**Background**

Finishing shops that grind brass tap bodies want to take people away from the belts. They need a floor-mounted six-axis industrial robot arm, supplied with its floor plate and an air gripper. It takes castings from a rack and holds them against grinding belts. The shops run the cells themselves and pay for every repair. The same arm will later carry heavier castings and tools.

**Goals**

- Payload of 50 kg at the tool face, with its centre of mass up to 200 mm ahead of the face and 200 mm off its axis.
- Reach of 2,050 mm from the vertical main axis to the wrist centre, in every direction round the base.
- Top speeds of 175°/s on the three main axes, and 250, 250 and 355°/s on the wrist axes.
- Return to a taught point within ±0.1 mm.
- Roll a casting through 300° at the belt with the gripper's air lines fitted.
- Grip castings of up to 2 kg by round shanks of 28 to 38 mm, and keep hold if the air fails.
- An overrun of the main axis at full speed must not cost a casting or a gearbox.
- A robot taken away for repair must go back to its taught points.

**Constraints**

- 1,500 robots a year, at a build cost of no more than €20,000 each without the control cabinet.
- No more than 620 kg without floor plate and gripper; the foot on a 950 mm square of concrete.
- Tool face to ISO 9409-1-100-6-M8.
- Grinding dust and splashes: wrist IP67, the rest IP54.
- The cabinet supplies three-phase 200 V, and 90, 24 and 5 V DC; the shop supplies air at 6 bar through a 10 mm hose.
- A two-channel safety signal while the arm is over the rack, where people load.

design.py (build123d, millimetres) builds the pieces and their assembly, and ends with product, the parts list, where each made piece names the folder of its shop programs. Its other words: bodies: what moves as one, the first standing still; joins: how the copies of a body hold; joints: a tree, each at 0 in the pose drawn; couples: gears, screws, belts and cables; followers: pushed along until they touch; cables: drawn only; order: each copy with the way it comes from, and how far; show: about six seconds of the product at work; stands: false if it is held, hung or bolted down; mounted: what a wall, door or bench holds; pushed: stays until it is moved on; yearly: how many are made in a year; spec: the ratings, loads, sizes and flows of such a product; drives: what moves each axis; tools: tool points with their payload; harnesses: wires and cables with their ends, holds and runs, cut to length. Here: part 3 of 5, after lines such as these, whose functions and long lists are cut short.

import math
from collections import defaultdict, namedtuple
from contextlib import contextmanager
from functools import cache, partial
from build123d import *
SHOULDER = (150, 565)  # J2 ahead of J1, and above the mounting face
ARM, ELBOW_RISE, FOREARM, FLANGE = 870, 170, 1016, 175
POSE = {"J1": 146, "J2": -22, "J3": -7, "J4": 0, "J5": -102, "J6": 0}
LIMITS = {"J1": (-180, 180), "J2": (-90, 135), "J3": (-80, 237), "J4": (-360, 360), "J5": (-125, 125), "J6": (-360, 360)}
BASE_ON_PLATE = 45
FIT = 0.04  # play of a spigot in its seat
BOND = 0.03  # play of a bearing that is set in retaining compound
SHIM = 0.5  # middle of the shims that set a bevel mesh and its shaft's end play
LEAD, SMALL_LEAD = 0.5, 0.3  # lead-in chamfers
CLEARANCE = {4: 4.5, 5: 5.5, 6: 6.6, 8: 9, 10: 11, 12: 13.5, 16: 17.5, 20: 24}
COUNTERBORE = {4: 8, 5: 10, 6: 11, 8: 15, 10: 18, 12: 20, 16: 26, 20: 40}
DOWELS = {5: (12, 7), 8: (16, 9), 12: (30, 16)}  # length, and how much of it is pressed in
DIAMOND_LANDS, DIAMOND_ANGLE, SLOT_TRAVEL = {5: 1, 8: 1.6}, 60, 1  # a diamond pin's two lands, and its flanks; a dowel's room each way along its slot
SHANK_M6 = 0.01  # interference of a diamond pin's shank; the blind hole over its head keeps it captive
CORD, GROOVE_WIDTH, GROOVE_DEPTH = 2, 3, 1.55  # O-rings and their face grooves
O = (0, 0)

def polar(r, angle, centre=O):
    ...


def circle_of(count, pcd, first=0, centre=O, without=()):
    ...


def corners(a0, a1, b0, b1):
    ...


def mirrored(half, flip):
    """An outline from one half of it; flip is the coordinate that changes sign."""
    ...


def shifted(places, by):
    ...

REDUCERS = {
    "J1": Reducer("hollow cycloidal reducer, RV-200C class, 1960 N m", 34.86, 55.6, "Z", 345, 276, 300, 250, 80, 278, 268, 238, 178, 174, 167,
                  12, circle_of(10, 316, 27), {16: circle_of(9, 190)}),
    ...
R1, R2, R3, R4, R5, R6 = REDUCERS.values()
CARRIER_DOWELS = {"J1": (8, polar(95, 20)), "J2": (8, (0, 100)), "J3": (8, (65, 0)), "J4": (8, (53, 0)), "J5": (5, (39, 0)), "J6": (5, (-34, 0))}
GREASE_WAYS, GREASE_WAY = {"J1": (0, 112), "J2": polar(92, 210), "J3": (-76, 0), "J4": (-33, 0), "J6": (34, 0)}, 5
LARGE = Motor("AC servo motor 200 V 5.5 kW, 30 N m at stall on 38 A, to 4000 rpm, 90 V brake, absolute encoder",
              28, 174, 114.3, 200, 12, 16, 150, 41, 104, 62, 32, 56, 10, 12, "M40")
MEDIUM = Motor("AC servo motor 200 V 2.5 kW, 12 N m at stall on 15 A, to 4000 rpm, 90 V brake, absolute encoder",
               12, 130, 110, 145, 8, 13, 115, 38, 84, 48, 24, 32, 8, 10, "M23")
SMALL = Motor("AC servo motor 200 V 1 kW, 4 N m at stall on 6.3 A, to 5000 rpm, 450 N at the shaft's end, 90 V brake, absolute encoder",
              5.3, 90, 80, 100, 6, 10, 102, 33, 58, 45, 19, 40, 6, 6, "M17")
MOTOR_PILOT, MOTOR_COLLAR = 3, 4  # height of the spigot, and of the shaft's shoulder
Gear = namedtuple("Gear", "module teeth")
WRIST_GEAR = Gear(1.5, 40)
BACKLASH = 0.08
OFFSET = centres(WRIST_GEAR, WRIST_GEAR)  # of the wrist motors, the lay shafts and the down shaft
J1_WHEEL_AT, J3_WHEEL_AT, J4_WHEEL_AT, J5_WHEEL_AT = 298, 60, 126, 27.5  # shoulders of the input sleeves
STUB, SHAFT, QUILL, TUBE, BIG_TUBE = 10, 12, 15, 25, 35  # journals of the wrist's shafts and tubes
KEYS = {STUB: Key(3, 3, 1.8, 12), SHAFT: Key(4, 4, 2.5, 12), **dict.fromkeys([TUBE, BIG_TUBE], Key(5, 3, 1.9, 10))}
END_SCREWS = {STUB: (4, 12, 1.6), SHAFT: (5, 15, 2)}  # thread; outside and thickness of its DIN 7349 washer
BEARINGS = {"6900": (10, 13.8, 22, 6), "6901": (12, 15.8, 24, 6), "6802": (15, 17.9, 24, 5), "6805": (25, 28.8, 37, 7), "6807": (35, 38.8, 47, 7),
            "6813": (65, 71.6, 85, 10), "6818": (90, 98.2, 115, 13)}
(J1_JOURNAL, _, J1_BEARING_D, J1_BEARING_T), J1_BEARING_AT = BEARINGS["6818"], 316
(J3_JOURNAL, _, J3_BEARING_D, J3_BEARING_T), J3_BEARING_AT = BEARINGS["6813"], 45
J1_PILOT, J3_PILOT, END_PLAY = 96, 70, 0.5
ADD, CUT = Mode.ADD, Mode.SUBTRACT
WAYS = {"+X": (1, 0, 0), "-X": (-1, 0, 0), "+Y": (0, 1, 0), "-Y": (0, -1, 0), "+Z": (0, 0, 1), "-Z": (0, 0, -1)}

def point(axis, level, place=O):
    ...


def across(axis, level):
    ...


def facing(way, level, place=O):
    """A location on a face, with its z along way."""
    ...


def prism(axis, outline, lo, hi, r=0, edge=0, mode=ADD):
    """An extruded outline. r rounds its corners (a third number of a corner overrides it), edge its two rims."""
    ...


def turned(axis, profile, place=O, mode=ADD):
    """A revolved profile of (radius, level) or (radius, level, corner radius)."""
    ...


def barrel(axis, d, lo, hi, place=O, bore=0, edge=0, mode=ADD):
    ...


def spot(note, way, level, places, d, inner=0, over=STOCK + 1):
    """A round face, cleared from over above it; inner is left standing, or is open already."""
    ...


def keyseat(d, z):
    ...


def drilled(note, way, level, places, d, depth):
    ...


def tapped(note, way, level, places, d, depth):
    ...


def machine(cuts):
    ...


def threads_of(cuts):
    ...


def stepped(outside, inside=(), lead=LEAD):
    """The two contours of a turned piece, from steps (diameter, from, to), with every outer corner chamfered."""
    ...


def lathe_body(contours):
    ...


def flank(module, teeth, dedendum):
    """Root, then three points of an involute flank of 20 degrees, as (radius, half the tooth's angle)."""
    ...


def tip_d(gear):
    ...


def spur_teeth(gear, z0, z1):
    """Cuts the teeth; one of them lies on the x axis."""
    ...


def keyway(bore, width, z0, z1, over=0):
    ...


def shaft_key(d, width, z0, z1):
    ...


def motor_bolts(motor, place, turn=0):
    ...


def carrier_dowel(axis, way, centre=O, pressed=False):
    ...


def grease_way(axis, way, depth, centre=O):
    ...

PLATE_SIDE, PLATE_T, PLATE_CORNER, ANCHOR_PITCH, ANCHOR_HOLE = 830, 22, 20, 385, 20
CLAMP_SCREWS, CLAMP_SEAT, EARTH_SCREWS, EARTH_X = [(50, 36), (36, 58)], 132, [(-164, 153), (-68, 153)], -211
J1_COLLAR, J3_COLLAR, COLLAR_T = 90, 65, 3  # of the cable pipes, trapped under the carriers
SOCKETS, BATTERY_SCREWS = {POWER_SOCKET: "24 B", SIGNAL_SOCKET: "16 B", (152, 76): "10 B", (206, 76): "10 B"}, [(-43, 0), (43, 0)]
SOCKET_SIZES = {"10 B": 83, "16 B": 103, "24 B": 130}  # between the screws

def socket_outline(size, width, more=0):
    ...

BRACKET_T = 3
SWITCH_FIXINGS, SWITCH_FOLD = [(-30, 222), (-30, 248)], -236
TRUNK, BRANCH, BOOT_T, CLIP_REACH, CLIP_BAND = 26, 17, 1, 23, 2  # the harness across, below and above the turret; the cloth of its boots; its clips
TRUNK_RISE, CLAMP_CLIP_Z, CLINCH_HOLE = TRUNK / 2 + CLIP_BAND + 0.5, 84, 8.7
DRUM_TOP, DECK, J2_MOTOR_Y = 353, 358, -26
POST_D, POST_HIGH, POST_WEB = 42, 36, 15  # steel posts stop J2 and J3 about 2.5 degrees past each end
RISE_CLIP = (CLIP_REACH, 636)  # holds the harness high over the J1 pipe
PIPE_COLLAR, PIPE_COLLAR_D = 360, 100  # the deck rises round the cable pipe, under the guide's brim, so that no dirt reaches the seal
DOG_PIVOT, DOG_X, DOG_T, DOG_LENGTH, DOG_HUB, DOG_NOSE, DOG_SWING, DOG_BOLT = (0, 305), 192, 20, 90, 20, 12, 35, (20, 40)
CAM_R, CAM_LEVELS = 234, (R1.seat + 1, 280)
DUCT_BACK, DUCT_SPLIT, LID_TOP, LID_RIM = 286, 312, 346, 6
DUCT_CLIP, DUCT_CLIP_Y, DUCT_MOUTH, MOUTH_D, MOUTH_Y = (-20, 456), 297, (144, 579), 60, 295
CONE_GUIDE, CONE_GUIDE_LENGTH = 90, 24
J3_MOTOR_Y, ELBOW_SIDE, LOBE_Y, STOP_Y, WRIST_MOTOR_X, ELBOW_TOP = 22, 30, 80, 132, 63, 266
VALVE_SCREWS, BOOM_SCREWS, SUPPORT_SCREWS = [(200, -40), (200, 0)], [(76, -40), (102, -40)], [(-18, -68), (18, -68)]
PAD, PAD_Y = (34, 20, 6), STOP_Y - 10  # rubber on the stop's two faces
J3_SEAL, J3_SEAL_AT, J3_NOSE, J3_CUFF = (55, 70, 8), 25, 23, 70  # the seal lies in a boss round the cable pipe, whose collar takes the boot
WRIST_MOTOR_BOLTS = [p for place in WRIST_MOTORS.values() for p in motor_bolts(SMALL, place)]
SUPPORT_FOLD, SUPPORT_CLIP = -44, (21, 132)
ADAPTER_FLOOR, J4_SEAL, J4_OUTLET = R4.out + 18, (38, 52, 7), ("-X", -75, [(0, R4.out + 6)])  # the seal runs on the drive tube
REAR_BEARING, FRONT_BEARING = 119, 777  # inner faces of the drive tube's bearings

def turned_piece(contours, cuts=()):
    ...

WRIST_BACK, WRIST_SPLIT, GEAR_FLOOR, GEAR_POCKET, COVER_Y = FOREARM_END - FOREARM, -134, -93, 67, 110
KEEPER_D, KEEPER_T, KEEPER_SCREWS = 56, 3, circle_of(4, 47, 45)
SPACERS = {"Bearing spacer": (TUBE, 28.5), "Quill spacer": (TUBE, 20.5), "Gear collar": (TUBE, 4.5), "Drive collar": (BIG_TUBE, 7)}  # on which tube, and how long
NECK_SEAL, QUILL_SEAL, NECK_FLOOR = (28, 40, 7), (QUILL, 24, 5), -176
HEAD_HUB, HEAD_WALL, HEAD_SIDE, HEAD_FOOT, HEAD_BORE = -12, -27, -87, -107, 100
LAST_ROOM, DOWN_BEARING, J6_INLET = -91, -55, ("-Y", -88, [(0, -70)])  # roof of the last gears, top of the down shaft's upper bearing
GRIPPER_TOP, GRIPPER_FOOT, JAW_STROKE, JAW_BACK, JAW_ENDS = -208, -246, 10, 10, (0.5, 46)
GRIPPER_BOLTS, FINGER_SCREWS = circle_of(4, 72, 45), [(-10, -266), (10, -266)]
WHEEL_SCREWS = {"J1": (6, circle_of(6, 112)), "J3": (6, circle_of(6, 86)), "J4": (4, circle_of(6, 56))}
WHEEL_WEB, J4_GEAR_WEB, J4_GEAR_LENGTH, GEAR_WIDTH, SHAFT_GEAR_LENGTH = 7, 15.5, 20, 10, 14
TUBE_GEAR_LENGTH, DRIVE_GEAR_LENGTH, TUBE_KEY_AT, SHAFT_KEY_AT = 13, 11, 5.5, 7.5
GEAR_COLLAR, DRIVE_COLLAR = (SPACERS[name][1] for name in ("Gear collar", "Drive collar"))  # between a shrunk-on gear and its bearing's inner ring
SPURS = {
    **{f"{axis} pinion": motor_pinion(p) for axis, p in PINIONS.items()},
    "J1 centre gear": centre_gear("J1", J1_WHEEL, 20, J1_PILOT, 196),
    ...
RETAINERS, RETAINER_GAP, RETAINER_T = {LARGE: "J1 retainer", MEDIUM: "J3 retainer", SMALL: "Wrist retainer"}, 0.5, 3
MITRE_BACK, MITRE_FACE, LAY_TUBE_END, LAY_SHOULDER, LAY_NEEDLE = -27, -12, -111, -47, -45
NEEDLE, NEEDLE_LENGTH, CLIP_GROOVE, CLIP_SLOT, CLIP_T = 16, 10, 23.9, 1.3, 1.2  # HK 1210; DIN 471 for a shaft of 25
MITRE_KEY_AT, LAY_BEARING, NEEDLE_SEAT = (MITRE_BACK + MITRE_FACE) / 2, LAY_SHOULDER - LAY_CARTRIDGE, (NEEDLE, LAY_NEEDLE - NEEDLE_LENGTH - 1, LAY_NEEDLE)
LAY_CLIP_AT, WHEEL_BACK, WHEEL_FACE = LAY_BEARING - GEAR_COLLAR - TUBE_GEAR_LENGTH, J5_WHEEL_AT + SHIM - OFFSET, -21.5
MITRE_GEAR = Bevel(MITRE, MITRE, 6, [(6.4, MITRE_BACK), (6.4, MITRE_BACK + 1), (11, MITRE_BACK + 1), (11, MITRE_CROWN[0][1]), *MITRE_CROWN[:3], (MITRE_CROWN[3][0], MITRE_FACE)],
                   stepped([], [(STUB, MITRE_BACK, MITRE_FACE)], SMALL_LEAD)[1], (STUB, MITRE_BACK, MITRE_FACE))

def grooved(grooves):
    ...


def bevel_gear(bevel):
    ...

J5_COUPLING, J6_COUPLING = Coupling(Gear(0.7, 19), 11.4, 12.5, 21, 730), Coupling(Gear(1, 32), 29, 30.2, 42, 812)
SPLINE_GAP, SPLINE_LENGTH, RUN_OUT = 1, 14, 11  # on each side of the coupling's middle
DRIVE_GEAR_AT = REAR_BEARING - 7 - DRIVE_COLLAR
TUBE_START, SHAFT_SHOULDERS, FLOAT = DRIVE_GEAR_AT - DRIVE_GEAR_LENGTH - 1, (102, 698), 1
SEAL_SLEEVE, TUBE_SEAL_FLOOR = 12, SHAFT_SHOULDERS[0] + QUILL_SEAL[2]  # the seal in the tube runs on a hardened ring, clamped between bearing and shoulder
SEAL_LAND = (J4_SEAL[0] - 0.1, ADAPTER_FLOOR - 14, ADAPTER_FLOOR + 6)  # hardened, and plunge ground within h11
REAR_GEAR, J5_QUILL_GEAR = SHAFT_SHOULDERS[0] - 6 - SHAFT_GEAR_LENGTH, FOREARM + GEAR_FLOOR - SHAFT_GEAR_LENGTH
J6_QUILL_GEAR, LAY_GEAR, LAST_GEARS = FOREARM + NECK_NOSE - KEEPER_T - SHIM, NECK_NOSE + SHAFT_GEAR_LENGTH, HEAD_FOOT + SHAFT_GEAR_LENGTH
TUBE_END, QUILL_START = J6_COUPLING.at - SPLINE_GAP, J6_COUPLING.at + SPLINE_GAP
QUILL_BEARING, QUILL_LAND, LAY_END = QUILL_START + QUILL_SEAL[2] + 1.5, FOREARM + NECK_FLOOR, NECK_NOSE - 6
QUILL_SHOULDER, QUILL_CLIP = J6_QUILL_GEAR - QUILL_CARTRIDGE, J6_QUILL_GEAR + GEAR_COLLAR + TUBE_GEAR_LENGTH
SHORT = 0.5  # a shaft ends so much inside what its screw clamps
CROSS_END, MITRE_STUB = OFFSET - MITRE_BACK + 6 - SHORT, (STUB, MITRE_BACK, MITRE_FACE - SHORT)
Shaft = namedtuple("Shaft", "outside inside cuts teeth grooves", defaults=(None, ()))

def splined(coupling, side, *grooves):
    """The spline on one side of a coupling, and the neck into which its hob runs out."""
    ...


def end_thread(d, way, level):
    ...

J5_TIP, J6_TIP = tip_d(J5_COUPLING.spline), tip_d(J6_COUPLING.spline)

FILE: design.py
SHAFTS = {
    "Drive tube": Shaft([(BIG_TUBE, TUBE_START, REAR_BEARING), (J4_SEAL[0], REAR_BEARING, FRONT_BEARING - FLOAT), (BIG_TUBE, FRONT_BEARING - FLOAT, TUBE_END - 20), (J6_TIP, TUBE_END - 20, TUBE_END)],
                        [(24 + BOND, TUBE_START, TUBE_SEAL_FLOOR), (22, TUBE_SEAL_FLOOR, SHAFT_SHOULDERS[1] - FLOAT), (24 + FIT, SHAFT_SHOULDERS[1] - FLOAT, TUBE_END)],
                        [keyseat(BIG_TUBE, DRIVE_GEAR_AT - TUBE_KEY_AT)], *splined(J6_COUPLING, -1, SEAL_LAND)),
    "Drive shaft": Shaft([(SHAFT, REAR_GEAR + SHORT, SHAFT_SHOULDERS[0] + SEAL_SLEEVE), (19, SHAFT_SHOULDERS[0] + SEAL_SLEEVE, SHAFT_SHOULDERS[1]),
                          (QUILL, SHAFT_SHOULDERS[1], J5_COUPLING.at - 20), (J5_TIP, J5_COUPLING.at - 20, J5_COUPLING.at - SPLINE_GAP)],
                         [], [keyseat(SHAFT, REAR_GEAR + SHAFT_KEY_AT), end_thread(SHAFT, "-Z", REAR_GEAR + SHORT)], *splined(J5_COUPLING, -1)),
    "J5 quill": Shaft([(J5_TIP, J5_COUPLING.at + SPLINE_GAP, J5_COUPLING.at + 20), (QUILL, J5_COUPLING.at + 20, J5_QUILL_GEAR), (SHAFT, J5_QUILL_GEAR, FOREARM + GEAR_FLOOR + 6 - SHORT)],
                      [], [keyseat(SHAFT, J5_QUILL_GEAR + SHAFT_KEY_AT), end_thread(SHAFT, "+Z", FOREARM + GEAR_FLOOR + 6 - SHORT)], *splined(J5_COUPLING, 1)),
    "J6 quill": Shaft([(J6_TIP, QUILL_START, QUILL_LAND), (NECK_SEAL[0], QUILL_LAND, QUILL_SHOULDER), (TUBE, QUILL_SHOULDER, QUILL_CLIP + 4)],
                      [(24 + BOND, QUILL_START, QUILL_BEARING + 5), (21, QUILL_BEARING + 5, QUILL_BEARING + 6), (16.5, QUILL_BEARING + 6, QUILL_CLIP + 4)],
                      [keyseat(TUBE, J6_QUILL_GEAR + GEAR_COLLAR + TUBE_KEY_AT)], *splined(J6_COUPLING, 1, (CLIP_GROOVE, QUILL_CLIP, QUILL_CLIP + CLIP_SLOT))),
    "Lay shaft": Shaft([(SHAFT, LAY_END + SHORT, LAY_GEAR), (QUILL, LAY_GEAR, NEEDLE_SEAT[1] - 1), (SHAFT, NEEDLE_SEAT[1] - 1, MITRE_BACK), MITRE_STUB], [],
                       [keyseat(SHAFT, LAY_GEAR - SHAFT_KEY_AT), keyseat(STUB, MITRE_KEY_AT), end_thread(SHAFT, "-Z", LAY_END + SHORT), end_thread(STUB, "+Z", MITRE_STUB[2])]),
    "Cross shaft": Shaft([(STUB, -CROSS_END, MITRE_FACE - OFFSET), (SHAFT, MITRE_FACE - OFFSET, OFFSET - MITRE_FACE), (STUB, OFFSET - MITRE_FACE, CROSS_END)], [],
                         [keyseat(STUB, MITRE_KEY_AT - OFFSET), keyseat(STUB, OFFSET - MITRE_KEY_AT), end_thread(STUB, "-Z", -CROSS_END), end_thread(STUB, "+Z", CROSS_END)]),
    "Down shaft": Shaft([(SHAFT, HEAD_FOOT - 6, HEAD_FOOT), (15, HEAD_FOOT, LAST_GEARS - GEAR_WIDTH), (tip_d(WRIST_GEAR), LAST_GEARS - GEAR_WIDTH, LAST_GEARS), (28.5, LAST_GEARS, DOWN_BEARING - 7),
                         (TUBE, DOWN_BEARING - 7, DOWN_BEARING), (14, DOWN_BEARING, MITRE_BACK), MITRE_STUB], [],
                        [keyseat(STUB, MITRE_KEY_AT), end_thread(STUB, "+Z", MITRE_STUB[2])], (WRIST_GEAR, LAST_GEARS - GEAR_WIDTH, LAST_GEARS)),
}


def shaft_blank(name):
    return stepped(*SHAFTS[name][:2], SMALL_LEAD)


def shaft(name):
    with BuildPart() as piece:
        lathe_body(shaft_blank(name))
        grooved(SHAFTS[name].grooves)
        machine(SHAFTS[name].cuts)
        if SHAFTS[name].teeth:
            spur_teeth(*SHAFTS[name].teeth)
    return piece.part


def make_drive_tube():
    return shaft("Drive tube")


def make_drive_shaft():
    return shaft("Drive shaft")


def make_j5_quill():
    return shaft("J5 quill")


def make_j6_quill():
    return shaft("J6 quill")


def make_lay_shaft():
    return shaft("Lay shaft")


def make_cross_shaft():
    return shaft("Cross shaft")


def make_down_shaft():
    return shaft("Down shaft")


MUFF_END, SPLINE_PLAY = SPLINE_GAP + SPLINE_LENGTH + RUN_OUT - FLOAT / 2, 0.04  # the play is on each flank


def muff_blank(coupling):
    return stepped([(coupling.muff, -MUFF_END, MUFF_END)], [(coupling.bore, -MUFF_END, MUFF_END)], lead=1)


def spline_bore(coupling):
    """The outline that is broached through a muff."""
    foot, pitch, tip = [(r, half + math.degrees(SPLINE_PLAY / r)) for r, half in flank(*coupling.spline, 1.25)[1:]]
    side = [(foot[0] - 0.1, foot[1]), pitch, (tip[0] + 0.1, tip[1])]
    return [polar(r, 360 * k / coupling.spline.teeth - half) for k in range(coupling.spline.teeth) for r, half in mirrored(side, 1)]


def muff(coupling):
    with BuildPart() as piece:
        lathe_body(muff_blank(coupling))
        prism("Z", spline_bore(coupling), -MUFF_END, MUFF_END, mode=CUT)
    return piece.part


def make_j5_muff():
    return muff(J5_COUPLING)


def make_j6_muff():
    return muff(J6_COUPLING)


KEEPER = stepped([(KEEPER_D, 0, KEEPER_T)], [(33, 0, KEEPER_T)], SMALL_LEAD)
KEEPER_CUTS = [drilled("screws", "+Z", KEEPER_T, KEEPER_SCREWS, CLEARANCE[4], KEEPER_T + 1)]


def make_bearing_keeper():
    return turned_piece(KEEPER, KEEPER_CUTS)


def spacer(name):
    tube, length = SPACERS[name]
    return stepped([(tube + 3.5, 0, length)], [(tube + 0.2, 0, length)], SMALL_LEAD)


def make_bearing_spacer():
    return turned_piece(spacer("Bearing spacer"))


def make_quill_spacer():
    return turned_piece(spacer("Quill spacer"))


def make_gear_collar():
    return turned_piece(spacer("Gear collar"))


def make_drive_collar():
    return turned_piece(spacer("Drive collar"))


# The pipes are ground to size, and hardened where the lip seals run.
J1_PIPE_SHANK, J3_PIPE_SHANK = (R1.bore - FIT, R1.out, PIPE_COLLAR + 2), (R3.bore - FIT, J3_NOSE - 2, R3.out)
J1_PIPE = stepped([(J1_COLLAR, R1.out - COLLAR_T, R1.out), J1_PIPE_SHANK], [(72, R1.out - COLLAR_T, J1_PIPE_SHANK[2])], lead=1)
J3_PIPE = stepped([J3_PIPE_SHANK, (J3_COLLAR, R3.out, R3.out + COLLAR_T)], [(48, J3_PIPE_SHANK[1], R3.out + COLLAR_T)], lead=1)


def cable_guide(shank, brim, high, long=12):
    """A flared plastic mouth, pressed into a pipe's end or a casting, on which the twisting wires slide."""
    r = shank / 2
    return stepped([(shank + 0.1, -long, 0), (brim, 0, high)])[0], [(r - 1.5, -long), (r - 3, -long / 2), (r - 3, high - 6), (r, high)]


J1_GUIDE, J3_GUIDE, DUCT_GUIDE = cable_guide(72, PIPE_COLLAR_D - 4, 8), cable_guide(48, 54, 8), cable_guide(MOUTH_D, MOUTH_D + 6, 4, MOUTH_Y - DUCT_BACK)
ARM_GUIDE = (stepped([(CONE_GUIDE + 0.1, -CONE_GUIDE_LENGTH, 0)])[0],
             [(CONE_GUIDE / 2 - wall, z) for wall, z in ((3, -CONE_GUIDE_LENGTH), (7, 6 - CONE_GUIDE_LENGTH), (7, -8), (2, 0))])


def make_j2_duct_guide():
    return turned_piece(DUCT_GUIDE)


def make_j2_arm_guide():
    return turned_piece(ARM_GUIDE)


def make_j1_cable_guide():
    return turned_piece(J1_GUIDE)


def make_j3_cable_guide():
    return turned_piece(J3_GUIDE)


def make_j1_cable_pipe():
    return turned_piece(J1_PIPE)


def make_j3_cable_pipe():
    return turned_piece(J3_PIPE)


# ================================================================ bought units
# J2's input gear comes loose with its reducer: a draw bolt clamps it against the shoulder of the motor's shaft, and it goes in and out with the motor
J2_INPUT_END = 110
# Reducer inputs: steps from the journal in the carrier outward, and the bore
INPUTS = {"J1": ([(100, 240, 280), (126, 280, J1_WHEEL_AT), (J1_PILOT, J1_WHEEL_AT, J1_BEARING_AT), (J1_JOURNAL + FIT, J1_BEARING_AT, J1_BEARING_AT + J1_BEARING_T)], 82),
          "J2": ([(46, J2_INPUT_END, 40), (46, 40, J2_MOTOR_Y + MOTOR_COLLAR)], CLEARANCE[LARGE.end_screw]),
          "J3": ([(72, 110, 78), (100, 78, J3_WHEEL_AT), (J3_PILOT, J3_WHEEL_AT, J3_BEARING_AT), (J3_JOURNAL + FIT, J3_BEARING_AT, J3_BEARING_AT - J3_BEARING_T)], 57),
          "J4": ([(52, 200, R4.back), (66, R4.back, J4_WHEEL_AT), (47, J4_WHEEL_AT, REAR_BEARING + 0.1)], R4.bore),
          "J5": ([(35, -4, J5_WHEEL_AT), (TUBE + FIT, J5_WHEEL_AT, 42)], 15),
          "J6": ([(18, -140, HEAD_FOOT), (SHAFT + FIT, HEAD_FOOT, LAST_GEARS - SHORT)], 0)}


CASE_SHARE = {"J1": 490, "J2": 290, "J3": 420, "J4": 490, "J5": 380, "J6": 490}  # of a reducer's mass, in thousandths


def outward(reducer):
    return ("+" if reducer.out > reducer.seat else "-") + reducer.axis


def opposite(way):
    return {"+": "-", "-": "+"}[way[0]] + way[1]


def main_bearing(reducer, play):
    """The collar by which the carrier is held in the case."""
    sign = sum(WAYS[outward(reducer)])
    lo, hi = sorted((reducer.seat + 7 * sign, reducer.heads - 2 * sign))
    return reducer.axis, reducer.carrier + 10 + play, lo - play, hi + play


def input_bearing(axis, play):
    """The collar by which the input is held in the carrier."""
    d, floor, mouth = INPUTS[axis][0][0]
    lo, hi = sorted((floor, floor + math.copysign(8, mouth - floor)))
    return d + 6 + play, lo - play, hi + play


def carrier_taps(reducer):
    return [tapped("output bolts", outward(reducer), reducer.out, places, d, 2 * d + 2) for d, places in reducer.out_bolts.items()]


def input_taps(axis):
    if axis not in WHEEL_SCREWS:
        return [end_thread(SHAFT, "+Z", LAST_GEARS - SHORT)] * (axis == "J6")
    d, spots = WHEEL_SCREWS[axis]
    return [tapped("gear screws", opposite(outward(REDUCERS[axis])), INPUTS[axis][0][2][1], spots, d, 12)]


def make_reducer_case(axis):
    r = REDUCERS[axis]
    with BuildPart() as case:
        for d, level in ((r.spigot - FIT, r.back), (r.d, r.rim), (r.body, r.nose)):
            barrel(r.axis, d, *sorted((r.seat, level)))
        barrel(r.axis, r.carrier + FIT, *sorted((r.back, r.out)), mode=CUT)
        barrel(*main_bearing(r, FIT), mode=CUT)
        machine([spot("bolt seats", outward(r), r.heads, r.bolts, COUNTERBORE[r.bolt], over=abs(r.nose - r.heads) + 1),
                 drilled("bolts", outward(r), r.heads, r.bolts, CLEARANCE[r.bolt], abs(r.heads - r.seat))])
    return case.part


def make_reducer_carrier(axis):
    r, (journal, floor, _) = REDUCERS[axis], INPUTS[axis][0][0]
    sign = sum(WAYS[outward(r)])
    with BuildPart() as carrier:
        barrel(r.axis, r.carrier - FIT, *sorted((r.back + 10 * sign, r.out)))
        barrel(*main_bearing(r, 0))
        barrel(r.axis, r.bore, *sorted((r.back, r.out)), mode=CUT)
        barrel(r.axis, journal + FIT, *sorted((r.back, floor + FIT * sign)), mode=CUT)
        if axis != "J2":
            barrel(r.axis, *input_bearing(axis, FIT), mode=CUT)
        machine([*carrier_taps(r), carrier_dowel(axis, outward(r), pressed=True)])
        if axis in GREASE_WAYS:
            machine([grease_way(axis, outward(r), abs(r.out - r.back))])
    return carrier.part


def make_reducer_input(axis):
    """Built along z, which is the joint's axis."""
    steps, bore = INPUTS[axis]
    with BuildPart() as sleeve:
        for d, *levels in steps:
            barrel("Z", d - FIT, *sorted(levels), bore=bore)
        if axis == "J2":
            barrel("Z", LARGE.shaft, J2_MOTOR_Y, 34, mode=CUT)
            keyway(LARGE.shaft, LARGE.key, J2_MOTOR_Y, 34)
        else:
            barrel("Z", *input_bearing(axis, 0), bore=bore)
        if axis == "J5":
            shaft_key(TUBE, KEYS[TUBE].width, 29, 38)
            grooved([(CLIP_GROOVE, OFFSET + WHEEL_FACE, OFFSET + WHEEL_FACE + CLIP_SLOT)])
        elif axis == "J6":
            machine([keyseat(SHAFT, LAST_GEARS - SHAFT_KEY_AT)])
        machine(along_z(input_taps(axis)))
    return sleeve.part


def along_z(cuts):
    return [cut._replace(way=cut.way[0] + "Z") for cut in cuts]


PLUGS = {"M40": (46, 28), "M23": (28, 0), "M17": (21, 0)}  # across, and how far the socket is sunk beside the brake


def sockets(motor):
    """The mouths of the power socket and the encoder socket, which look toward the motor's tail."""
    plug, sunk = PLUGS[motor.plug]
    x, y, z = (motor.cap_d + plug) / 2 + 3.5, plug // 4 + 9, -motor.stator - motor.brake - 14
    return (x, y, z + sunk), (x, -y, z)


def motor_frame(motor, lo, hi, diagonal):
    half, cut = motor.square / 2, diagonal * math.sqrt(2) - motor.square / 2
    prism("Z", mirrored([(half, cut), (cut, half), (-cut, half), (-half, cut)], 1), lo, hi)


def motor_bearing(motor):
    return motor.shaft + 6 + FIT, 2 * motor.shaft + 9, 10


def motor_bearings(motor):
    return -15, 2 - motor.stator


def make_motor_stator(motor):
    with BuildPart() as stator:
        motor_frame(motor, -motor.flange, 0, motor.pcd / 2 + motor.bolt)
        motor_frame(motor, -motor.stator, 0, motor.pcd / 2 - motor.bolt - 2)
        lathe_body(stepped([(motor.spigot - FIT, -1, MOTOR_PILOT)]))
        barrel("Z", motor.square * 0.55 + 1, 15 - motor.stator - FIT, FIT - 20, mode=CUT)
        barrel("Z", motor.shaft + 7, -motor.stator, MOTOR_PILOT, mode=CUT)
        for z in motor_bearings(motor):
            barrel("Z", motor_bearing(motor)[1], z, z + motor_bearing(motor)[2], mode=CUT)
        machine([drilled("screws", "+Z", 0, motor_bolts(motor, O), CLEARANCE[motor.bolt], motor.flange)])
    return stator.part


def make_motor_brake(motor):
    (x, y, z), back, (plug, sunk) = sockets(motor)[0], -motor.stator - motor.brake, PLUGS[motor.plug]
    with BuildPart() as brake:
        motor_frame(motor, back, -motor.stator, motor.pcd / 2 - motor.bolt - 2)
        prism("Z", corners(0, x + plug / 2, -y - 11, y + plug / 2), back + sunk, back + sunk + 12, r=5)
        barrel("Z", plug + 4, back - 1, back + sunk, (x, y), mode=CUT)
        barrel("Z", plug - 4, z, back + sunk, (x, y))
        barrel("Z", motor.shaft + 6 + FIT, back, 0, mode=CUT)
    return brake.part


def make_motor_encoder(motor):
    (x, y, z), back, r = sockets(motor)[1], -motor.stator - motor.brake, motor.cap_d / 2
    with BuildPart() as encoder:
        turned("Z", [(0, back), (r, back), (r - 1, back - motor.cap * 0.6, 6), (r - 9, back - motor.cap, 5), (0, back - motor.cap)])
        prism("Z", corners(0, x + 9, y - 10, y + 10), back - 8, back, r=4)
        barrel("Z", 12, z, back, (x, y))
        barrel("Z", motor.shaft + 8, back - 12, back, mode=CUT)
    return encoder.part


def rotor_taps(motor):
    return [tapped("end screw", "+Z", motor.reach, [O], motor.end_screw, 2 * motor.end_screw + 5)]


def make_motor_rotor(motor):
    with BuildPart() as rotor:
        barrel("Z", motor.shaft + 6, -motor.stator - motor.brake - 10, MOTOR_COLLAR)
        barrel("Z", motor.square * 0.55, 15 - motor.stator, -20)
        barrel("Z", motor.shaft - FIT / 2, 0, motor.reach)
        shaft_key(motor.shaft, motor.key, MOTOR_COLLAR + 2, motor.reach - 2)
        machine(rotor_taps(motor))
    return rotor.part


def make_ring(bore, d, width):
    with BuildPart() as ring:
        barrel("Z", d, 0, width, bore=bore)
    return ring.part


def make_race(size, inner):
    """A ring of a large deep-groove bearing. The row of balls is drawn as one bead on the inner ring"""
    bore, ring, d, width = BEARINGS[size]
    with BuildPart() as race:
        add(make_ring(bore, ring, width) if inner else make_ring(ring + 0.4, d, width))
        with Locations((0, 0, width / 2)):
            Torus(ring / 2, width / 4 + (0 if inner else FIT), mode=ADD if inner else CUT)
    return race.part


def make_keyed_shim():
    with BuildPart() as ring:
        barrel("Z", 35, 0, SHIM, bore=TUBE + 0.1)
        keyway(TUBE, KEYS[TUBE].width, 0, SHIM)
    return ring.part


def make_lip_seal(bore, d, width):
    r, rim = bore / 2, d / 2
    with BuildPart() as seal:
        turned("Z", [(r + 1, 0), (rim, 0), (rim, width), (rim - 1.5, width), (rim - 1.5, 1.5), (r + 2.5, 1.5), (r + 2, width - 0.5), (r - 0.3, width - 1.5)])
    return seal.part


def make_end_cap():
    # A steel cup under a skin of rubber, drawn as one
    with BuildPart() as cap:
        barrel("Z", 24.4, 0, 7)
        barrel("Z", 22.6, 0, 6, mode=CUT)
    return cap.part


def make_o_ring(bore):
    with BuildPart() as ring:
        Torus((bore + CORD) / 2, CORD / 2)
    return ring.part


def make_circlip(root):
    with BuildPart() as clip:
        barrel("Z", root + 7, 0, CLIP_T, bore=root)
        prism("Z", corners(-root, 0, -1.5, 1.5), 0, CLIP_T, mode=CUT)
    return clip.part


def make_key(size):
    with BuildPart() as key:
        with BuildSketch(Plane.YZ):
            SlotOverall(size.length, size.width, rotation=90)
        extrude(amount=size.height)
    return key.part


HEADS = {"ISO4762": {4: (7, 4, 3), 5: (8.5, 5, 4), 6: (10, 6, 5), 8: (13, 8, 6), 10: (16, 10, 8), 12: (18, 12, 10), 16: (24, 16, 14), 20: (30, 20, 17)},
         "ISO7380": {4: (7.6, 2.2, 2.5), 5: (9.5, 2.75, 3), 6: (10.5, 3.3, 4), 10: (17.5, 5.5, 6)}}  # across, high, key


def make_screw(standard, d, length):
    head, high, key = HEADS[standard][d]
    with BuildPart() as screw:
        top = [(head / 2, 0.9 * high), (0.45 * head, high)] if standard == "ISO4762" else [(head / 2, 0.2 * high), (0.4 * head, 0.7 * high), (0.25 * head, high)]
        turned("Z", [(0, -length), (d / 2 - 0.6, -length), (d / 2, 0.6 - length), (d / 2, 0), (head / 2, 0), *top, (0, high)])
        prism("Z", circle_of(6, key / math.cos(math.radians(30))), 0.45 * high, high, mode=CUT)
    return screw.part


def make_set_screw(d, length):
    with BuildPart() as screw:
        turned("Z", [(0, -length), (d / 2 - 0.6, -length), (d / 2, 0.6 - length), (d / 2, 0), (0, 0)])
        prism("Z", circle_of(6, d / 2 / math.cos(math.radians(30))), -d / 2, 0, mode=CUT)
    return screw.part


def make_nut(d, flats, high):
    with BuildPart() as nut:
        prism("Z", circle_of(6, flats / math.cos(math.radians(30))), 0, high)
        barrel("Z", d, 0, high, mode=CUT)
    return nut.part


LOCK_NUTS = {4: (7, 3.2, 5), 6: (10, 5.2, 7)}  # across flats, hexagon, overall


def make_lock_nut(d):
    flats, hexagon, high = LOCK_NUTS[d]
    with BuildPart() as nut:
        add(make_nut(d, flats, hexagon))
        barrel("Z", flats - 0.6, hexagon, high, bore=d)
    return nut.part


def make_stack(*steps, bore=0):
    """A bought round part, from steps (diameter, from, to)."""
    with BuildPart() as part:
        for d, lo, hi in steps:
            barrel("Z", d, lo, hi, bore=bore)
    return part.part

def make_diamond_pin(d):
    """The shank lies below z = 0. The head bears on two lands, toward +y and -y."""
    (length, held), shank, r, slope = DOWELS[d], (d + SHANK_M6) / 2, (d - FIT) / 2, math.tan(math.radians(DIAMOND_ANGLE / 2))
    waist = DIAMOND_LANDS[d] / 2 + slope * math.sqrt(r ** 2 - (DIAMOND_LANDS[d] / 2) ** 2)
    with BuildPart() as pin:
        turned("Z", [(0, 0), (r, 0), (r, length - held - LEAD), (r - LEAD, length - held), (0, length - held)])
        prism("Z", [(waist, 0), (0, waist / slope), (-waist, 0), (0, -waist / slope)], 0, length, mode=Mode.INTERSECT)
        turned("Z", [(0, -held), (shank - LEAD, -held), (shank, LEAD - held), (shank, 0), (0, 0)])
    return pin.part


def make_shoulder_screw():
    d, length = DOG_BOLT
    with BuildPart() as screw:
        lathe_body(stepped([(16, -length - 22, -length), (d - FIT, -length, 0), (30, 0, 14)]))
        prism("Z", circle_of(6, 10 / math.cos(math.radians(30))), 6, 14, mode=CUT)
    return screw.part


def make_pad():
    with BuildPart() as pad:
        Box(*PAD, align=(Align.CENTER, Align.CENTER, Align.MIN))
    return pad.part


def make_cable_clip(bore):
    with BuildPart() as clip:
        barrel("X", bore + 2 * CLIP_BAND, -7, 7, (CLIP_REACH, bore / 2 + CLIP_BAND + 0.5))
        prism("Z", corners(-7, 7, -7, CLIP_REACH), 0, CLIP_BAND)
        barrel("X", bore, -8, 8, (CLIP_REACH, bore / 2 + CLIP_BAND + 0.5), mode=CUT)
        Hole(CLEARANCE[6] / 2)
    return clip.part


# Boots shut the loose wires in where they leave the J1 and J3 pipes. The cuff is tied on a collar, the neck strapped hard against the same link's clip,
# so the wires twist inside and the cloth doesn't. Each is a row of rings: level, place and bore
RISE_AT, ELBOW_AT = (0, J2_MOTOR_Y - TRUNK_RISE), (SUPPORT_CLIP[0] - CLIP_REACH, SUPPORT_FOLD + 2 * BRACKET_T + BRANCH / 2 + CLIP_BAND + 0.5)
ELBOW_CLIP_Y, DRAWCORD, EASE = J3_MOTOR_Y - SUPPORT_CLIP[1], 2.5, 1.6  # a cuff is cut wider than its collar, and gathered by the cord
BOOTS = {"J1": ("Z", [(PIPE_COLLAR - 7 + DRAWCORD, O, PIPE_COLLAR_D + EASE), (PIPE_COLLAR + 16, O, PIPE_COLLAR_D + EASE), (410, (-4, -12), 70), (476, (-4, -37), 48), (510, (-3, -42), 42),
                      (RISE_CLIP[1] - 40, (-3, RISE_AT[1]), 40), (RISE_CLIP[1] - 15, RISE_AT, TRUNK), (RISE_CLIP[1] - 7, RISE_AT, TRUNK)]),
         "J3": ("Y", [(J3_NOSE - DRAWCORD, O, J3_CUFF + EASE), (J3_NOSE - 16, O, J3_CUFF + EASE), (-30, (0, -10), 50), (ELBOW_CLIP_Y + 36, (-1, -20), 32),
                      (ELBOW_CLIP_Y + 15, ELBOW_AT, BRANCH), (ELBOW_CLIP_Y + 7, ELBOW_AT, BRANCH)])}


def make_boot(joint):
    axis, rings = BOOTS[joint]
    with BuildPart() as boot:
        for cloth, mode in ((BOOT_T, ADD), (0, CUT)):
            for level, place, bore in rings:
                with BuildSketch(across(axis, level)):
                    with Locations(place):
                        Circle(bore / 2 + cloth)
            loft(ruled=True, mode=mode)
    return boot.part


def make_drawcord(joint):
    axis, ((hem, _, cuff), (onward, _, _), *_) = BOOTS[joint]
    pulled = DRAWCORD / 2 - 0.05
    with BuildPart() as cord:
        with Locations(facing("+" + axis, hem - math.copysign(pulled, onward - hem))):
            Torus((cuff - EASE) / 2 + pulled, DRAWCORD / 2)
    return cord.part


SOCKET_HIGH, HOOD_HIGH = 26, 70


def make_socket(size):
    with BuildPart() as socket:
        prism("Z", socket_outline(size, 43, 10), 0, 5, r=4)
        prism("Z", socket_outline(size, 40, -11), 0, SOCKET_HIGH, r=5)
        prism("Z", socket_outline(size, 34, -19), -15, 0)
        machine([drilled("screws", "+Z", 5, socket_outline(size, 32), CLEARANCE[4], 6)])
    return socket.part


def make_hood_plug(size):
    half = SOCKET_SIZES[size] / 2
    with BuildPart() as plug:
        prism("Z", socket_outline(size, 45, -5), -6, HOOD_HIGH, r=4, edge=2)
        for side in (1, -1):  # locking levers and their pins
            prism("Z", corners(-25, 25, *sorted((side * (half - 26), side * (half + 2)))), -4, 10, r=4)
            barrel("X", 8, -27, 27, (side * (half - 19), 3))
        prism("Z", socket_outline(size, 40, -11), -7, 0, r=5, mode=CUT)
        prism("Z", circle_of(6, 42), HOOD_HIGH, HOOD_HIGH + 14)
        barrel("Z", 32, HOOD_HIGH, HOOD_HIGH + 28, edge=3)
    return plug.part


EARTH_Y, EARTH_Z, EARTH_PITCH = sum(y for y, _ in EARTH_SCREWS) / 2, EARTH_SCREWS[0][1] - 7, 11  # the middle of its underside, and its terminals


def make_earth_bar():
    """In the base's frame."""
    (y0, z), (y1, _) = EARTH_SCREWS
    with BuildPart() as bar:
        prism("X", corners(y0 - 8, y1 + 8, EARTH_Z, z + 7), EARTH_X - 12, EARTH_X, r=2)
        for k in range(-3, 4):
            barrel("X", 8, EARTH_X - 16, EARTH_X - 12, (EARTH_Y + EARTH_PITCH * k, z))
        machine([drilled("screws", "-X", EARTH_X - 12, EARTH_SCREWS, CLEARANCE[6], 13)])
    return bar.part


def make_socket_cap():
    with BuildPart() as cap:
        prism("Z", corners(-22.5, 22.5, -39, 39), -6, 14, r=6, edge=2)
        prism("Z", corners(-12, 12, -28, 28), 10, 18, r=5, edge=2)
        prism("Z", corners(-20, 20, -36, 36), -7, 0, r=5, mode=CUT)
    return cap.part


def make_battery_box():
    with BuildPart() as box:
        prism("Z", corners(-49, 49, -52, 52), 0, 9, r=8, edge=1.5)
        prism("Z", corners(-36, 36, -41, 41), -68, 0, r=6)
        machine([drilled("screws", "+Z", 9, BATTERY_SCREWS, CLEARANCE[4], 10)])
    return box.part


# The cam's crest holds the lever 50 degrees from its rest: the contacts trip at 20, are forced open by 40, and the lever may go to 70.
SWITCH_PIVOT, SWITCH_LEVER, ROLLER_D, SWITCH_SWING, SWITCH_TRAVEL = (-240, 36), 20, 18, 50, 70
SWITCH_BACK, LEVER_Z, PIVOT_R = SWITCH_FOLD + BRACKET_T, 263.5, math.hypot(*SWITCH_PIVOT)
SWITCH_SEAT = SWITCH_BACK - 20
LEVER_ANGLE = math.degrees(math.acos((PIVOT_R ** 2 + SWITCH_LEVER ** 2 - (CAM_R + ROLLER_D / 2) ** 2) / (2 * PIVOT_R * SWITCH_LEVER)))
SWITCH_ROLLER = polar(SWITCH_LEVER, math.degrees(math.atan2(*SWITCH_PIVOT[::-1])) + 180 - LEVER_ANGLE, SWITCH_PIVOT)


def make_limit_switch():
    """In the base's frame."""
    with BuildPart() as switch:
        prism("X", corners(-44, 22, 214, 256), SWITCH_SEAT - 2, SWITCH_BACK, r=4, edge=1)
        prism("X", corners(16, 46, 230, 251), SWITCH_SEAT, SWITCH_BACK - 0.5, r=3)
        barrel("Z", 12, 250, LEVER_Z, SWITCH_PIVOT)
        barrel("Z", 7 + FIT, 245, LEVER_Z, SWITCH_PIVOT, mode=CUT)
        machine([spot("screw seats", "-X", SWITCH_SEAT, SWITCH_FIXINGS, COUNTERBORE[4]), drilled("screws", "-X", SWITCH_SEAT, SWITCH_FIXINGS, CLEARANCE[4], 21)])
    return switch.part


def make_switch_lever():
    """Its roller rides on the turret's cam while the arm is over the rack."""
    with BuildPart() as lever:
        with BuildSketch(across("Z", LEVER_Z)):
            SlotArc(Edge.make_line(SWITCH_PIVOT, SWITCH_ROLLER), 12)
        extrude(amount=3)
        barrel("Z", 7, 246, LEVER_Z + 1, SWITCH_PIVOT)
        barrel("Z", ROLLER_D, LEVER_Z + 3, CAM_LEVELS[1] - 2, SWITCH_ROLLER)
    return lever.part


VALVE_Y = LOBE_Y + 2
VALVE_PORTS = [Pos(308, VALVE_Y + 12, z) * Rot(0, 45, 0) for z in (2, -22)]
VALVE_INLET, VALVE_SOCKET = (280, VALVE_Y - 10, -12), (280, VALVE_Y - 10, -36)


def make_valve():
    """In the elbow's frame: manifold with pressure switch, valve with two coils, and push-in fittings, of which the outlets are angled."""
    with BuildPart() as valve:
        prism("Y", corners(190, 294, -50, 10), VALVE_Y, VALVE_Y + 8, r=4)
        prism("Y", corners(226, 294, -50, 10), VALVE_Y, VALVE_Y + 24, r=3)
        for z in (-46, -18):
            prism("Y", corners(240, 300, z, z + 24), VALVE_Y + 22, VALVE_Y + 42, r=2, edge=1)
            prism("Y", corners(210, 242, z + 2, z + 22), VALVE_Y + 14, VALVE_Y + 38, r=3)
        with Locations(*VALVE_PORTS):
            Cylinder(6, 28, align=(Align.CENTER, Align.CENTER, Align.MAX))
        for x, y, z in (VALVE_INLET, VALVE_SOCKET):
            barrel("Y", 12, y, VALVE_Y, (x, z))
        machine([drilled("screws", "+Y", VALVE_Y + 8, VALVE_SCREWS, CLEARANCE[5], 9)])
    return valve.part


UNION_TAPS = [tapped("fixing screw", "-Z", 0, [O], 6, 12)]


def make_hose_union():
    with BuildPart() as union:
        prism("Z", corners(-9, 9, -10, 10), 0, 18, r=3)
        for y in (-7, 7):
            barrel("X", 13, -22, 22, (y, 12))
        machine(UNION_TAPS)
    return union.part


JAW_SECTION = mirrored([(16, GRIPPER_FOOT - 1), (16, -236), (20, -236), (20, -226)], 0)
LOCK_FACES = (-80, -64)  # the holding valve sits on the ports, and shuts the air in when the supply fails or a hose comes off
GRIPPER_PORTS = [(LOCK_FACES[0], y, -200) for y in (-7, 7)]
JAW_PINION, RACK_AT = Gear(1, 18), (-225, -217)
RACK_LINE = JAW_PINION.teeth / 2


def make_gripper_body():
    with BuildPart() as body:
        barrel("Z", 124, GRIPPER_FOOT, GRIPPER_TOP, edge=2)
        for place in circle_of(24, 128, without=(11, 12, 13)):
            barrel("Z", 7, GRIPPER_FOOT, GRIPPER_TOP, place, mode=CUT)
        prism("X", corners(-16, 16, -223, GRIPPER_TOP - 1), LOCK_FACES[1], -50)
        prism("X", corners(-17, 17, -226, -124), *LOCK_FACES, r=3)
        slot = mirrored([(16 + FIT, GRIPPER_FOOT - 1), (16 + FIT, -236 - FIT), (20 + FIT, -236 - FIT), (20 + FIT, -226 + FIT)], 0)
        for side in (1, -1):
            prism("Y", slot, *sorted((side * JAW_ENDS[0], side * (JAW_ENDS[1] + JAW_STROKE))), mode=CUT)
        prism("Z", corners(-16, 16, -57, 57), -226, RACK_AT[1] + FIT, mode=CUT)
        barrel("Z", 6 + FIT, RACK_AT[1], GRIPPER_TOP, mode=CUT)
        machine([spot("bolt seats", "-Z", GRIPPER_TOP - 30, GRIPPER_BOLTS, 10.5, over=9), drilled("bolts", "+Z", GRIPPER_TOP, GRIPPER_BOLTS, CLEARANCE[6], 31)])
    return body.part


JAW_TAPS = [tapped("finger screws", "+Y", JAW_BACK, FINGER_SCREWS, 6, 10)]


def make_gripper_jaw():
    with BuildPart() as jaw:
        prism("Y", JAW_SECTION, *JAW_ENDS)
        prism("Y", corners(-18, 18, -278, GRIPPER_FOOT - 1), JAW_ENDS[0], JAW_BACK)
        prism("X", [(-20, RACK_AT[0]), (20, RACK_AT[0]), (20, -227), (JAW_ENDS[1], -227), (JAW_ENDS[1], RACK_AT[1]), (-20, RACK_AT[1])], RACK_LINE - 1, 15)
        gap = mirrored([(RACK_LINE + h, math.pi / 4 + BACKLASH / 2 - h * math.tan(math.radians(20))) for h in (-1, 1.25)], 1)
        for k in range(-5, 3):
            prism("Z", shifted(gap, (0, k * math.pi)), *RACK_AT, mode=CUT)
        machine(JAW_TAPS)
    return jaw.part


def make_gripper_pinion():
    with BuildPart() as pinion:
        barrel("Z", tip_d(JAW_PINION), *RACK_AT)
        spur_teeth(JAW_PINION, *RACK_AT)
        barrel("Z", 6, RACK_AT[0] - 0.95, GRIPPER_TOP - 1)
    return pinion.part


# ================================================================ the list of pieces
YELLOW, BLACK = "#f0c400 paint", "#1e2022 paint"
IRON, ALLOY, SHEET, BAR, GEAR_STEEL = "cast iron", "aluminium A356", "structural steel S355", "aluminium 6061-T6", "case-hardening steel 16MnCr5"
MADE = {
    "Floor plate": ("mild steel S235", "zinc steel"), "Base": (IRON, BLACK), "Connector panel": (SHEET, BLACK), "Switch bracket": (SHEET, BLACK),
    **dict.fromkeys(["Turret", "Lower arm"], (IRON, YELLOW)),
    **dict.fromkeys(["Motor hood", "Cable guard", "Arm hatch", "Cable support", "Wrist cover"], (SHEET, YELLOW)),
    **dict.fromkeys(["Cable duct", "Duct lid", "Arm cap", "Elbow housing", "Forearm", "Wrist neck", "Wrist housing", "Wrist head"], (ALLOY, YELLOW)),
    **dict.fromkeys(["Forearm adapter", "Head cover", "Head plate", "Seal ring", "Hose boom"], (BAR, YELLOW)),
    "Gripper adapter": (BAR, BLACK), "Lay plate": (BAR, "aluminium"),
    **dict.fromkeys(["Tool flange", "Finger"], ("steel C45", "blackened steel")),
    **dict.fromkeys([*SPURS, "J6 quill", "Lay shaft", "Down shaft"], (GEAR_STEEL, "steel")),
    **dict.fromkeys(["Drive tube", "Drive shaft", "J5 quill", "Cross shaft", "J5 muff", "J6 muff"], ("alloy steel 42CrMo4", "steel")),
    **dict.fromkeys([*SPACERS, "Bearing keeper", *RETAINERS.values()], ("steel C45", "steel")),
    **dict.fromkeys(["Stop post", "J1 cable pipe", "J3 cable pipe"], ("steel C45", "blackened steel")),
    **dict.fromkeys(["J1 cable guide", "J2 duct guide", "J2 arm guide", "J3 cable guide"], ("acetal (POM)", "black plastic")),
    "Stop dog": ("wear steel 450 HB", "blackened steel"), "Stop pin": (SHEET, "blackened steel"), "Clamp plate": (SHEET, "zinc steel"),
}
pieces = {name: {"folder": name.lower().replace(" ", "_"), "material": material, "finish": finish} for name, (material, finish) in MADE.items()}
makers = {name: globals()["make_" + piece["folder"]] for name, piece in pieces.items()}


def buy(name, sold_as, maker, **words):
    pieces[name], makers[name] = {"bought": sold_as, **words}, maker
    return name


# ================================================================ frames of the links, as posed
TURRET = Rot(0, 0, 180) * Pos(0, 0, PLATE_T)
BASE = TURRET * Rot(0, 0, -POSE["J1"])
FLOOR = BASE * Pos(0, 0, -PLATE_T) * Rot(0, 0, -BASE_ON_PLATE)
UPRIGHT = TURRET * Pos(SHOULDER[0], 0, SHOULDER[1])
LOWER = UPRIGHT * Rot(0, POSE["J2"], 0)
ARM_TOP = LOWER * Pos(0, 0, ARM)
ELBOW = ARM_TOP * Rot(0, -POSE["J3"], 0)
ELBOW_NOSE = ELBOW * Pos(0, 0, ELBOW_RISE)
FORE = ELBOW_NOSE * Rot(POSE["J4"], 0, 0)
WRIST = FORE * Pos(FOREARM, 0, 0)
HEAD = WRIST * Rot(0, -90 - POSE["J5"], 0)
TOOL = HEAD * Rot(0, 0, -POSE["J6"])

# ================================================================ assembly, in its order
# Every screw without a lock nut or lock washer goes in with sealing thread-locker. Faces of the gear rooms that have no O-ring get flange sealant.
# Each "glue" join of a bearing or pipe is retaining compound. These films are not drawn
places, bodies, joins, joints, couples, steps = defaultdict(list), defaultdict(list), [], [], [], [[]]
holds = {}
FLIP = Rot(180, 0, 0)
WASHER, LOCK_WASHER = 1.6, 0.7


def where(frame, *at):
    return [round(v, 3) for v in (frame * Pos(*at)).position]


def heading(frame, way="+Z"):
    return [round(v, 6) for v in (frame * Pos(*WAYS.get(way, way))).position - frame.position]


def place(name, body, frame):
    places[name].append(frame)
    bodies[body].append(f"{name}-{len(places[name])}")
    return bodies[body][-1]


def step(copies, frame, way="+Z", travel=150):
    steps[-1].append({"put": copies, "from": heading(frame, way), "travel": travel})


def by_way_of(frame, *moves):
    """The last step's way, from its place outward."""
    steps[-1][-1] = {"put": steps[-1][-1]["put"], "path": [heading(frame, move) for move in moves]}


def put(name, body, frame, way="+Z", travel=150):
    """Places a copy, which comes in from way in its own frame."""
    copy = place(name, body, frame)
    step([copy], frame, way, travel)
    return copy


@contextmanager
def group(name, frame, way="+Z", travel=250):
    """What is put inside is built on the bench, and then comes in as one."""
    steps.append([])
    yield
    built = steps.pop()
    steps[-1].append({"group": name, "steps": built})
    step(["@" + name], frame, way, travel)


def screws(d, length, body, frame, way, level, spots, standard="ISO4762"):
    kind, grade = ("Screw", 12.9) if standard == "ISO4762" else ("Button screw", 10.9)
    name = buy(f"{kind} M{d}x{length}", f"{standard} M{d}x{length} {grade}", partial(make_screw, standard, d, length), finish="blackened steel")
    copies = [place(name, body, frame * facing(way, level, at)) for at in spots]
    step(copies, frame, way, length + 100)
    return copies


def lock_nut(d, body, frame):
    return put(buy(f"Lock nut M{d}", f"ISO10511 M{d}", partial(make_lock_nut, d)), body, frame, travel=15)


def grease_plugs(d, body, frame, way, level, spots):
    screws(d, max(d, 8), body, frame, way, level, spots, "ISO7380")


def set_screws(length, body, frame, way, level, spots):
    name = buy(f"Set screw M8x{length}", f"ISO4026 M8x{length}", partial(make_set_screw, 8, length), finish="blackened steel")
    step([place(name, body, frame * facing(way, level, at)) for at in spots], frame, way, length + 100)


def earth_screw(frame):
    """The serrated washer bites into bare metal; the ring terminal lies between it and the head."""
    put(buy("Lock washer", "serrated lock washer DIN 6798 A 6.4", partial(make_ring, 6.4, 11, LOCK_WASHER), material="spring steel"), "base", frame, travel=120)
    return screws(6, 12, "base", frame, "+Z", LOCK_WASHER, [O])[0]


def o_ring(bore, body, frame, way, level, at=O):
    put(buy(f"O-ring {bore}", f"ORING {bore}x{CORD}", partial(make_o_ring, bore), material="rubber NBR"), body,
        frame * facing(way, level, at) * Pos(0, 0, -GROOVE_DEPTH / 2))


def lip_seal(size, body, frame, housing, way="+Z", rubber="NBR"):
    name = buy("Lip seal {}x{}".format(*size), "radial shaft seal DIN 3760 {}x{}x{} ".format(*size) + rubber, partial(make_lip_seal, *size),
               material="rubber " + rubber, finish="black rubber")
    joins.append([put(name, body, frame, way), housing, "press"])


def bearing(size, shaft_body, housing_body, frame, way="+Z", bonded_in=None, pressed_on=None, cage_body=None, travel=80):
    bore, ring, d, width = BEARINGS[size]
    rings = [("inner ring", shaft_body, bore, ring), ("outer ring", housing_body, ring + (4.4 if cage_body else 0.4), d)]
    if cage_body:
        rings.append(("ball cage", cage_body, ring + FIT, ring + 4.4 - FIT))
    sold_as = f"sealed ball bearing {size}-2RS, {bore}x{d}x{width}" if bore > TUBE else "BEARING " + size
    copies = [place(buy(f"Bearing {size} {part}", sold_as, partial(make_ring, *sizes, width), material="steel"), body, frame) for part, body, *sizes in rings]
    step(copies, frame, way, travel)
    if bonded_in:
        joins.append([copies[1], bonded_in, "glue"])
    if pressed_on:
        joins.append([copies[0], pressed_on, "press"])


def centre_bearing(size, axis, housing_body, frame):
    bore, _, d, width = BEARINGS[size]
    copies = [place(buy(f"Bearing {size} {part} ring", f"sealed ball bearing {size}-2RS, {bore}x{d}x{width}", partial(make_race, size, part == "inner"), material="steel"), body, frame)
              for part, body in (("inner", f"{axis} input"), ("outer", housing_body))]
    step(copies, frame, travel=80)
    joins.append([copies[0], f"{axis} reducer input-1", "press"])


def needle_bearing(body, cage_body, frame, tube):
    parts = [("Needle cup", body, NEEDLE - 1, NEEDLE + FIT), ("Needle cage", cage_body, SHAFT + FIT, NEEDLE - 1 - FIT)]
    copies = [place(buy(part, "needle bearing HK 1210", partial(make_ring, *sizes, NEEDLE_LENGTH), material="steel", grams=2.5), on, frame) for part, on, *sizes in parts]
    step(copies, frame, travel=80)
    joins.append([copies[0], tube, "press"])


def shim(bore, d, body, frame, way="+Z", travel=40):
    put(buy(f"Shim {bore}x{d}", f"shim ring {bore}x{d}x{SHIM}", partial(make_ring, bore + 0.1, d - 0.1, SHIM), material="steel"), body, frame, way, travel)


def circlip(body, frame):
    put(buy(f"Circlip {TUBE}", f"circlip DIN 471 {TUBE}", partial(make_circlip, CLIP_GROOVE), material="spring steel", finish="blackened steel", flexible=True), body, frame, travel=30)


def dowel(d, body, frame, into):
    """frame lies on the face that it is pressed into."""
    length, held = DOWELS[d]
    joins.append([put(buy(f"Dowel {d}x{length}", f"ISO2338 {d}x{length}", partial(make_ring, 0, d, length)), body, frame * Pos(0, 0, -held), travel=30), into, "press"])


def diamond_pin(d, body, frame, way, level, at, into):
    """It is pressed in with its lands square to the line from the frame's origin, on which the pilot lies."""
    name = buy(f"Diamond pin {d}", f"diamond locating pin {d}x{DOWELS[d][0]}, shank m6, head {d - FIT:g}, hardened and ground", partial(make_diamond_pin, d), material="steel")
    joins.append([put(name, body, frame * Plane(point(way, level, at), point(way, 0, at), WAYS[way]).location, travel=30), into, "press"])


def flange_screws(frame, way, level, spots, sideways=False):
    """M6 with washers, which spread their load on the aluminium."""
    washer, sign = buy("Washer M6", "ISO7089 M6", partial(make_ring, 6.4, 12, WASHER), finish="blackened steel"), sum(WAYS[way])
    for at in spots:
        path = [(0, 0, 40 * sign), (*at, 0) if sideways else (0, 0, 100 * sign)]
        put(washer, "forearm", frame * facing(way, level, at))
        by_way_of(frame, *path)
        screws(6, 30, "forearm", frame, way, level + sign * WASHER, [at])
        by_way_of(frame, *path)


def cable_clip(hold, bore, body, frame, on_sheet=False, lowered=0):
    """It is sprung over the laid harness, and then screwed shut.

    On sheet, the screw comes from the open side and the nut lies on the clip. Behind the guard, both are first lowered so far."""
    path = [tuple(heading(frame, (0, 0, 15)))] + [(0, 0, lowered)] * bool(lowered)
    clip = put(buy(f"Cable clip {bore}", f"cushioned P-clip DIN 3016, {bore} mm", partial(make_cable_clip, bore), material="steel", finish="black rubber"), body, frame)
    by_way_of(Location(), *path)
    if on_sheet:
        screws(6, 14, body, frame, "-Z", -BRACKET_T, [O])
        shut_by = lock_nut(6, body, frame * Pos(0, 0, CLIP_BAND))
        by_way_of(Location(), *path)
    else:
        shut_by = screws(6, 12, body, frame, "+Z", CLIP_BAND, [O])[0]
    holds[hold] = {"by": clip, "after": shut_by, "at": where(frame, 0, CLIP_REACH, bore / 2 + CLIP_BAND + 0.5), "along": heading(frame, "+X")}


def boot(joint, body, frame, collar):
    name = buy(f"{joint} cable boot", "wrap-around cable sleeve of spark-proof coated cloth, with hook-and-loop seam and neck strap", partial(make_boot, joint),
               material="fabric", finish="black rubber")
    cord = buy(f"{joint} drawcord", f"aramid drawcord {DRAWCORD} mm", partial(make_drawcord, joint), material="cord", finish="black rubber")
    steps[-1] += [{"put": [place(part, body, frame)], "in_place": "tied"} for part in (name, cord)]
    joins.extend([[f"{cord}-1", f"{name}-1", "sew"], [f"{cord}-1", collar, "tie"]])


def stop_post(body, frame):
    post = put("Stop post", body, frame)
    screws(20, 45, body, frame, "+Z", POST_WEB, [O])
    return post


def key(d, body, frame):
    width, height, depth, length = KEYS[d]
    name = buy(f"Key {width}", f"parallel key DIN 6885 A {width}x{height}x{length}", partial(make_key, KEYS[d]), material="steel")
    put(name, body, frame * Pos(d / 2 - depth, 0, 0), "+X", 8)


def end_screw(d, body, frame):
    """Washer and screw in a shaft's end, which clamp its gear and bearing against the shoulder."""
    thread, outside, t = END_SCREWS[d]
    put(buy(f"End washer M{thread}", f"thick washer DIN 7349 {thread + 0.3}", partial(make_ring, thread + 0.3, outside, t), material="steel"), body, frame, travel=30)
    screws(thread, 12, body, frame, "+Z", t, [O], "ISO7380")


def tube_gear(body, frame, tube):
    put("Gear collar", body, frame, travel=60)
    key(TUBE, body, frame * Pos(0, 0, GEAR_COLLAR + TUBE_KEY_AT))
    joins.append([put("Tube gear", body, frame * Pos(0, 0, GEAR_COLLAR), travel=60), tube, "press"])
    return joins[-1][0]


def shaft_gear(name, body, frame, way="+Z"):
    key(SHAFT, body, frame * Pos(0, 0, SHAFT_KEY_AT))
    return put(name, body, frame, way, 40)


def mitre_gear(body, frame, way):
    key(STUB, body, frame * Pos(0, 0, MITRE_KEY_AT))
    name = buy("Mitre gear", "stock Zerol mitre gear, module 1.5, 20 teeth, case-hardened and ground, bore 10 with keyway", partial(bevel_gear, MITRE_GEAR), material="steel")
    return put(name, body, frame, way, 40)


def cartridge(spacer_name, body, frame):
    """Two bearings and their spacer, from the shaft's shoulder outward."""
    bearing("6805", body, "forearm", frame)
    put(spacer_name, body, frame * Pos(0, 0, 7))
    bearing("6805", body, "forearm", frame * Pos(0, 0, 7 + SPACERS[spacer_name][1]))


def keeper(frame):
    """Shim and keeper ring on a cartridge's outer bearing."""
    shim(30, 37, "forearm", frame, travel=70)
    put("Bearing keeper", "forearm", frame * Pos(0, 0, SHIM), travel=70)
    screws(4, 12, "forearm", frame, "+Z", SHIM + KEEPER_T, KEEPER_SCREWS, "ISO7380")


def meshed(frame, teeth, mate_frame, mate_teeth, contact):
    """The frame turned about its z until its teeth fall into the mate's gaps, and its turns for one of the mate's."""
    def seen_from(at):
        local = (at.inverse() * contact).position
        return math.degrees(math.atan2(local.Y, local.X)), Vector(heading(at, (-local.Y, local.X, 0)))
    (angle, tangent), (mate_angle, mate_tangent) = seen_from(frame), seen_from(mate_frame)
    sense, pitch = math.copysign(1, tangent.dot(mate_tangent)), 360 / teeth
    turn = math.remainder(angle - (sense * mate_angle * mate_teeth / 360 + 0.5) * pitch, pitch)
    return frame * Rot(0, 0, turn), sense * mate_teeth / teeth


def spur_meshed(frame, gear, mate_frame, mate):
    return meshed(frame, gear.teeth, mate_frame, mate.teeth, Pos((frame.position + mate_frame.position) / 2))


def axis_joint(name, on, moves, frame, way):
    joints.append({"name": name, "type": "hinge", "on": on, "moves": moves, "at": where(frame), "axis": heading(frame, way), "range": [a - POSE[name] for a in LIMITS[name]]})


def spins(body, on, frame, drive, ratio, between, shares=(), **words):
    """A shaft that turns about its frame's z, geared to another joint.

    The wrist is a differential: a shaft that passes J4 or J5 also turns with that axis. Each such share (axis, joint that
    brings it) is a hinge in series with the shaft's own."""
    for axis, joint in shares:
        spins(f"{body} with {axis}", on, frame, joint, ratio, between)
        on = f"{body} with {axis}"
    joints.append({"name": body, "type": "hinge", "on": on, "moves": body, "at": where(frame), "axis": heading(frame)})
    couples.append({"follows": body, "drive": drive, "ratio": round(ratio, 6), "between": between, **words})


def reducer(axis, on, moves, case_frame, carrier_frame, input_frame, travel=150, way=None):
    r, (_, floor, _) = REDUCERS[axis], INPUTS[axis][0][0]
    sold_as, body = f"{r.name}, {r.ratio}:1", f"{axis} input"
    case = buy(f"{axis} reducer case", sold_as, partial(make_reducer_case, axis), material="steel", finish="blackened steel", grams=round(r.kg * CASE_SHARE[axis]))
    carrier = buy(f"{axis} reducer carrier", sold_as, partial(make_reducer_carrier, axis), material="steel", finish="blackened steel",
                  grams=round(r.kg * (970 - CASE_SHARE[axis])), threads=threads_of(carrier_taps(r)))
    sleeve = buy(f"{axis} reducer input", sold_as, partial(make_reducer_input, axis), material="steel", grams=round(r.kg * 30), threads=threads_of(along_z(input_taps(axis))))
    copies = [place(case, on, case_frame), place(carrier, moves, carrier_frame), place(sleeve, body, input_frame)]
    step(copies[:2] if axis == "J2" else copies, case_frame, way or outward(r), travel)
    d, at = CARRIER_DOWELS[axis]
    diamond_pin(d, moves, carrier_frame, outward(r), r.out, at, copies[1])
    spins(body, on, input_frame * Pos(0, 0, (floor + r.back) / 2), axis, -r.ratio, [copies[2], copies[1]], unit=True)


MOTOR_NAMES = {LARGE: "Main motor", MEDIUM: "Elbow motor", SMALL: "Wrist motor"}
motors = {}
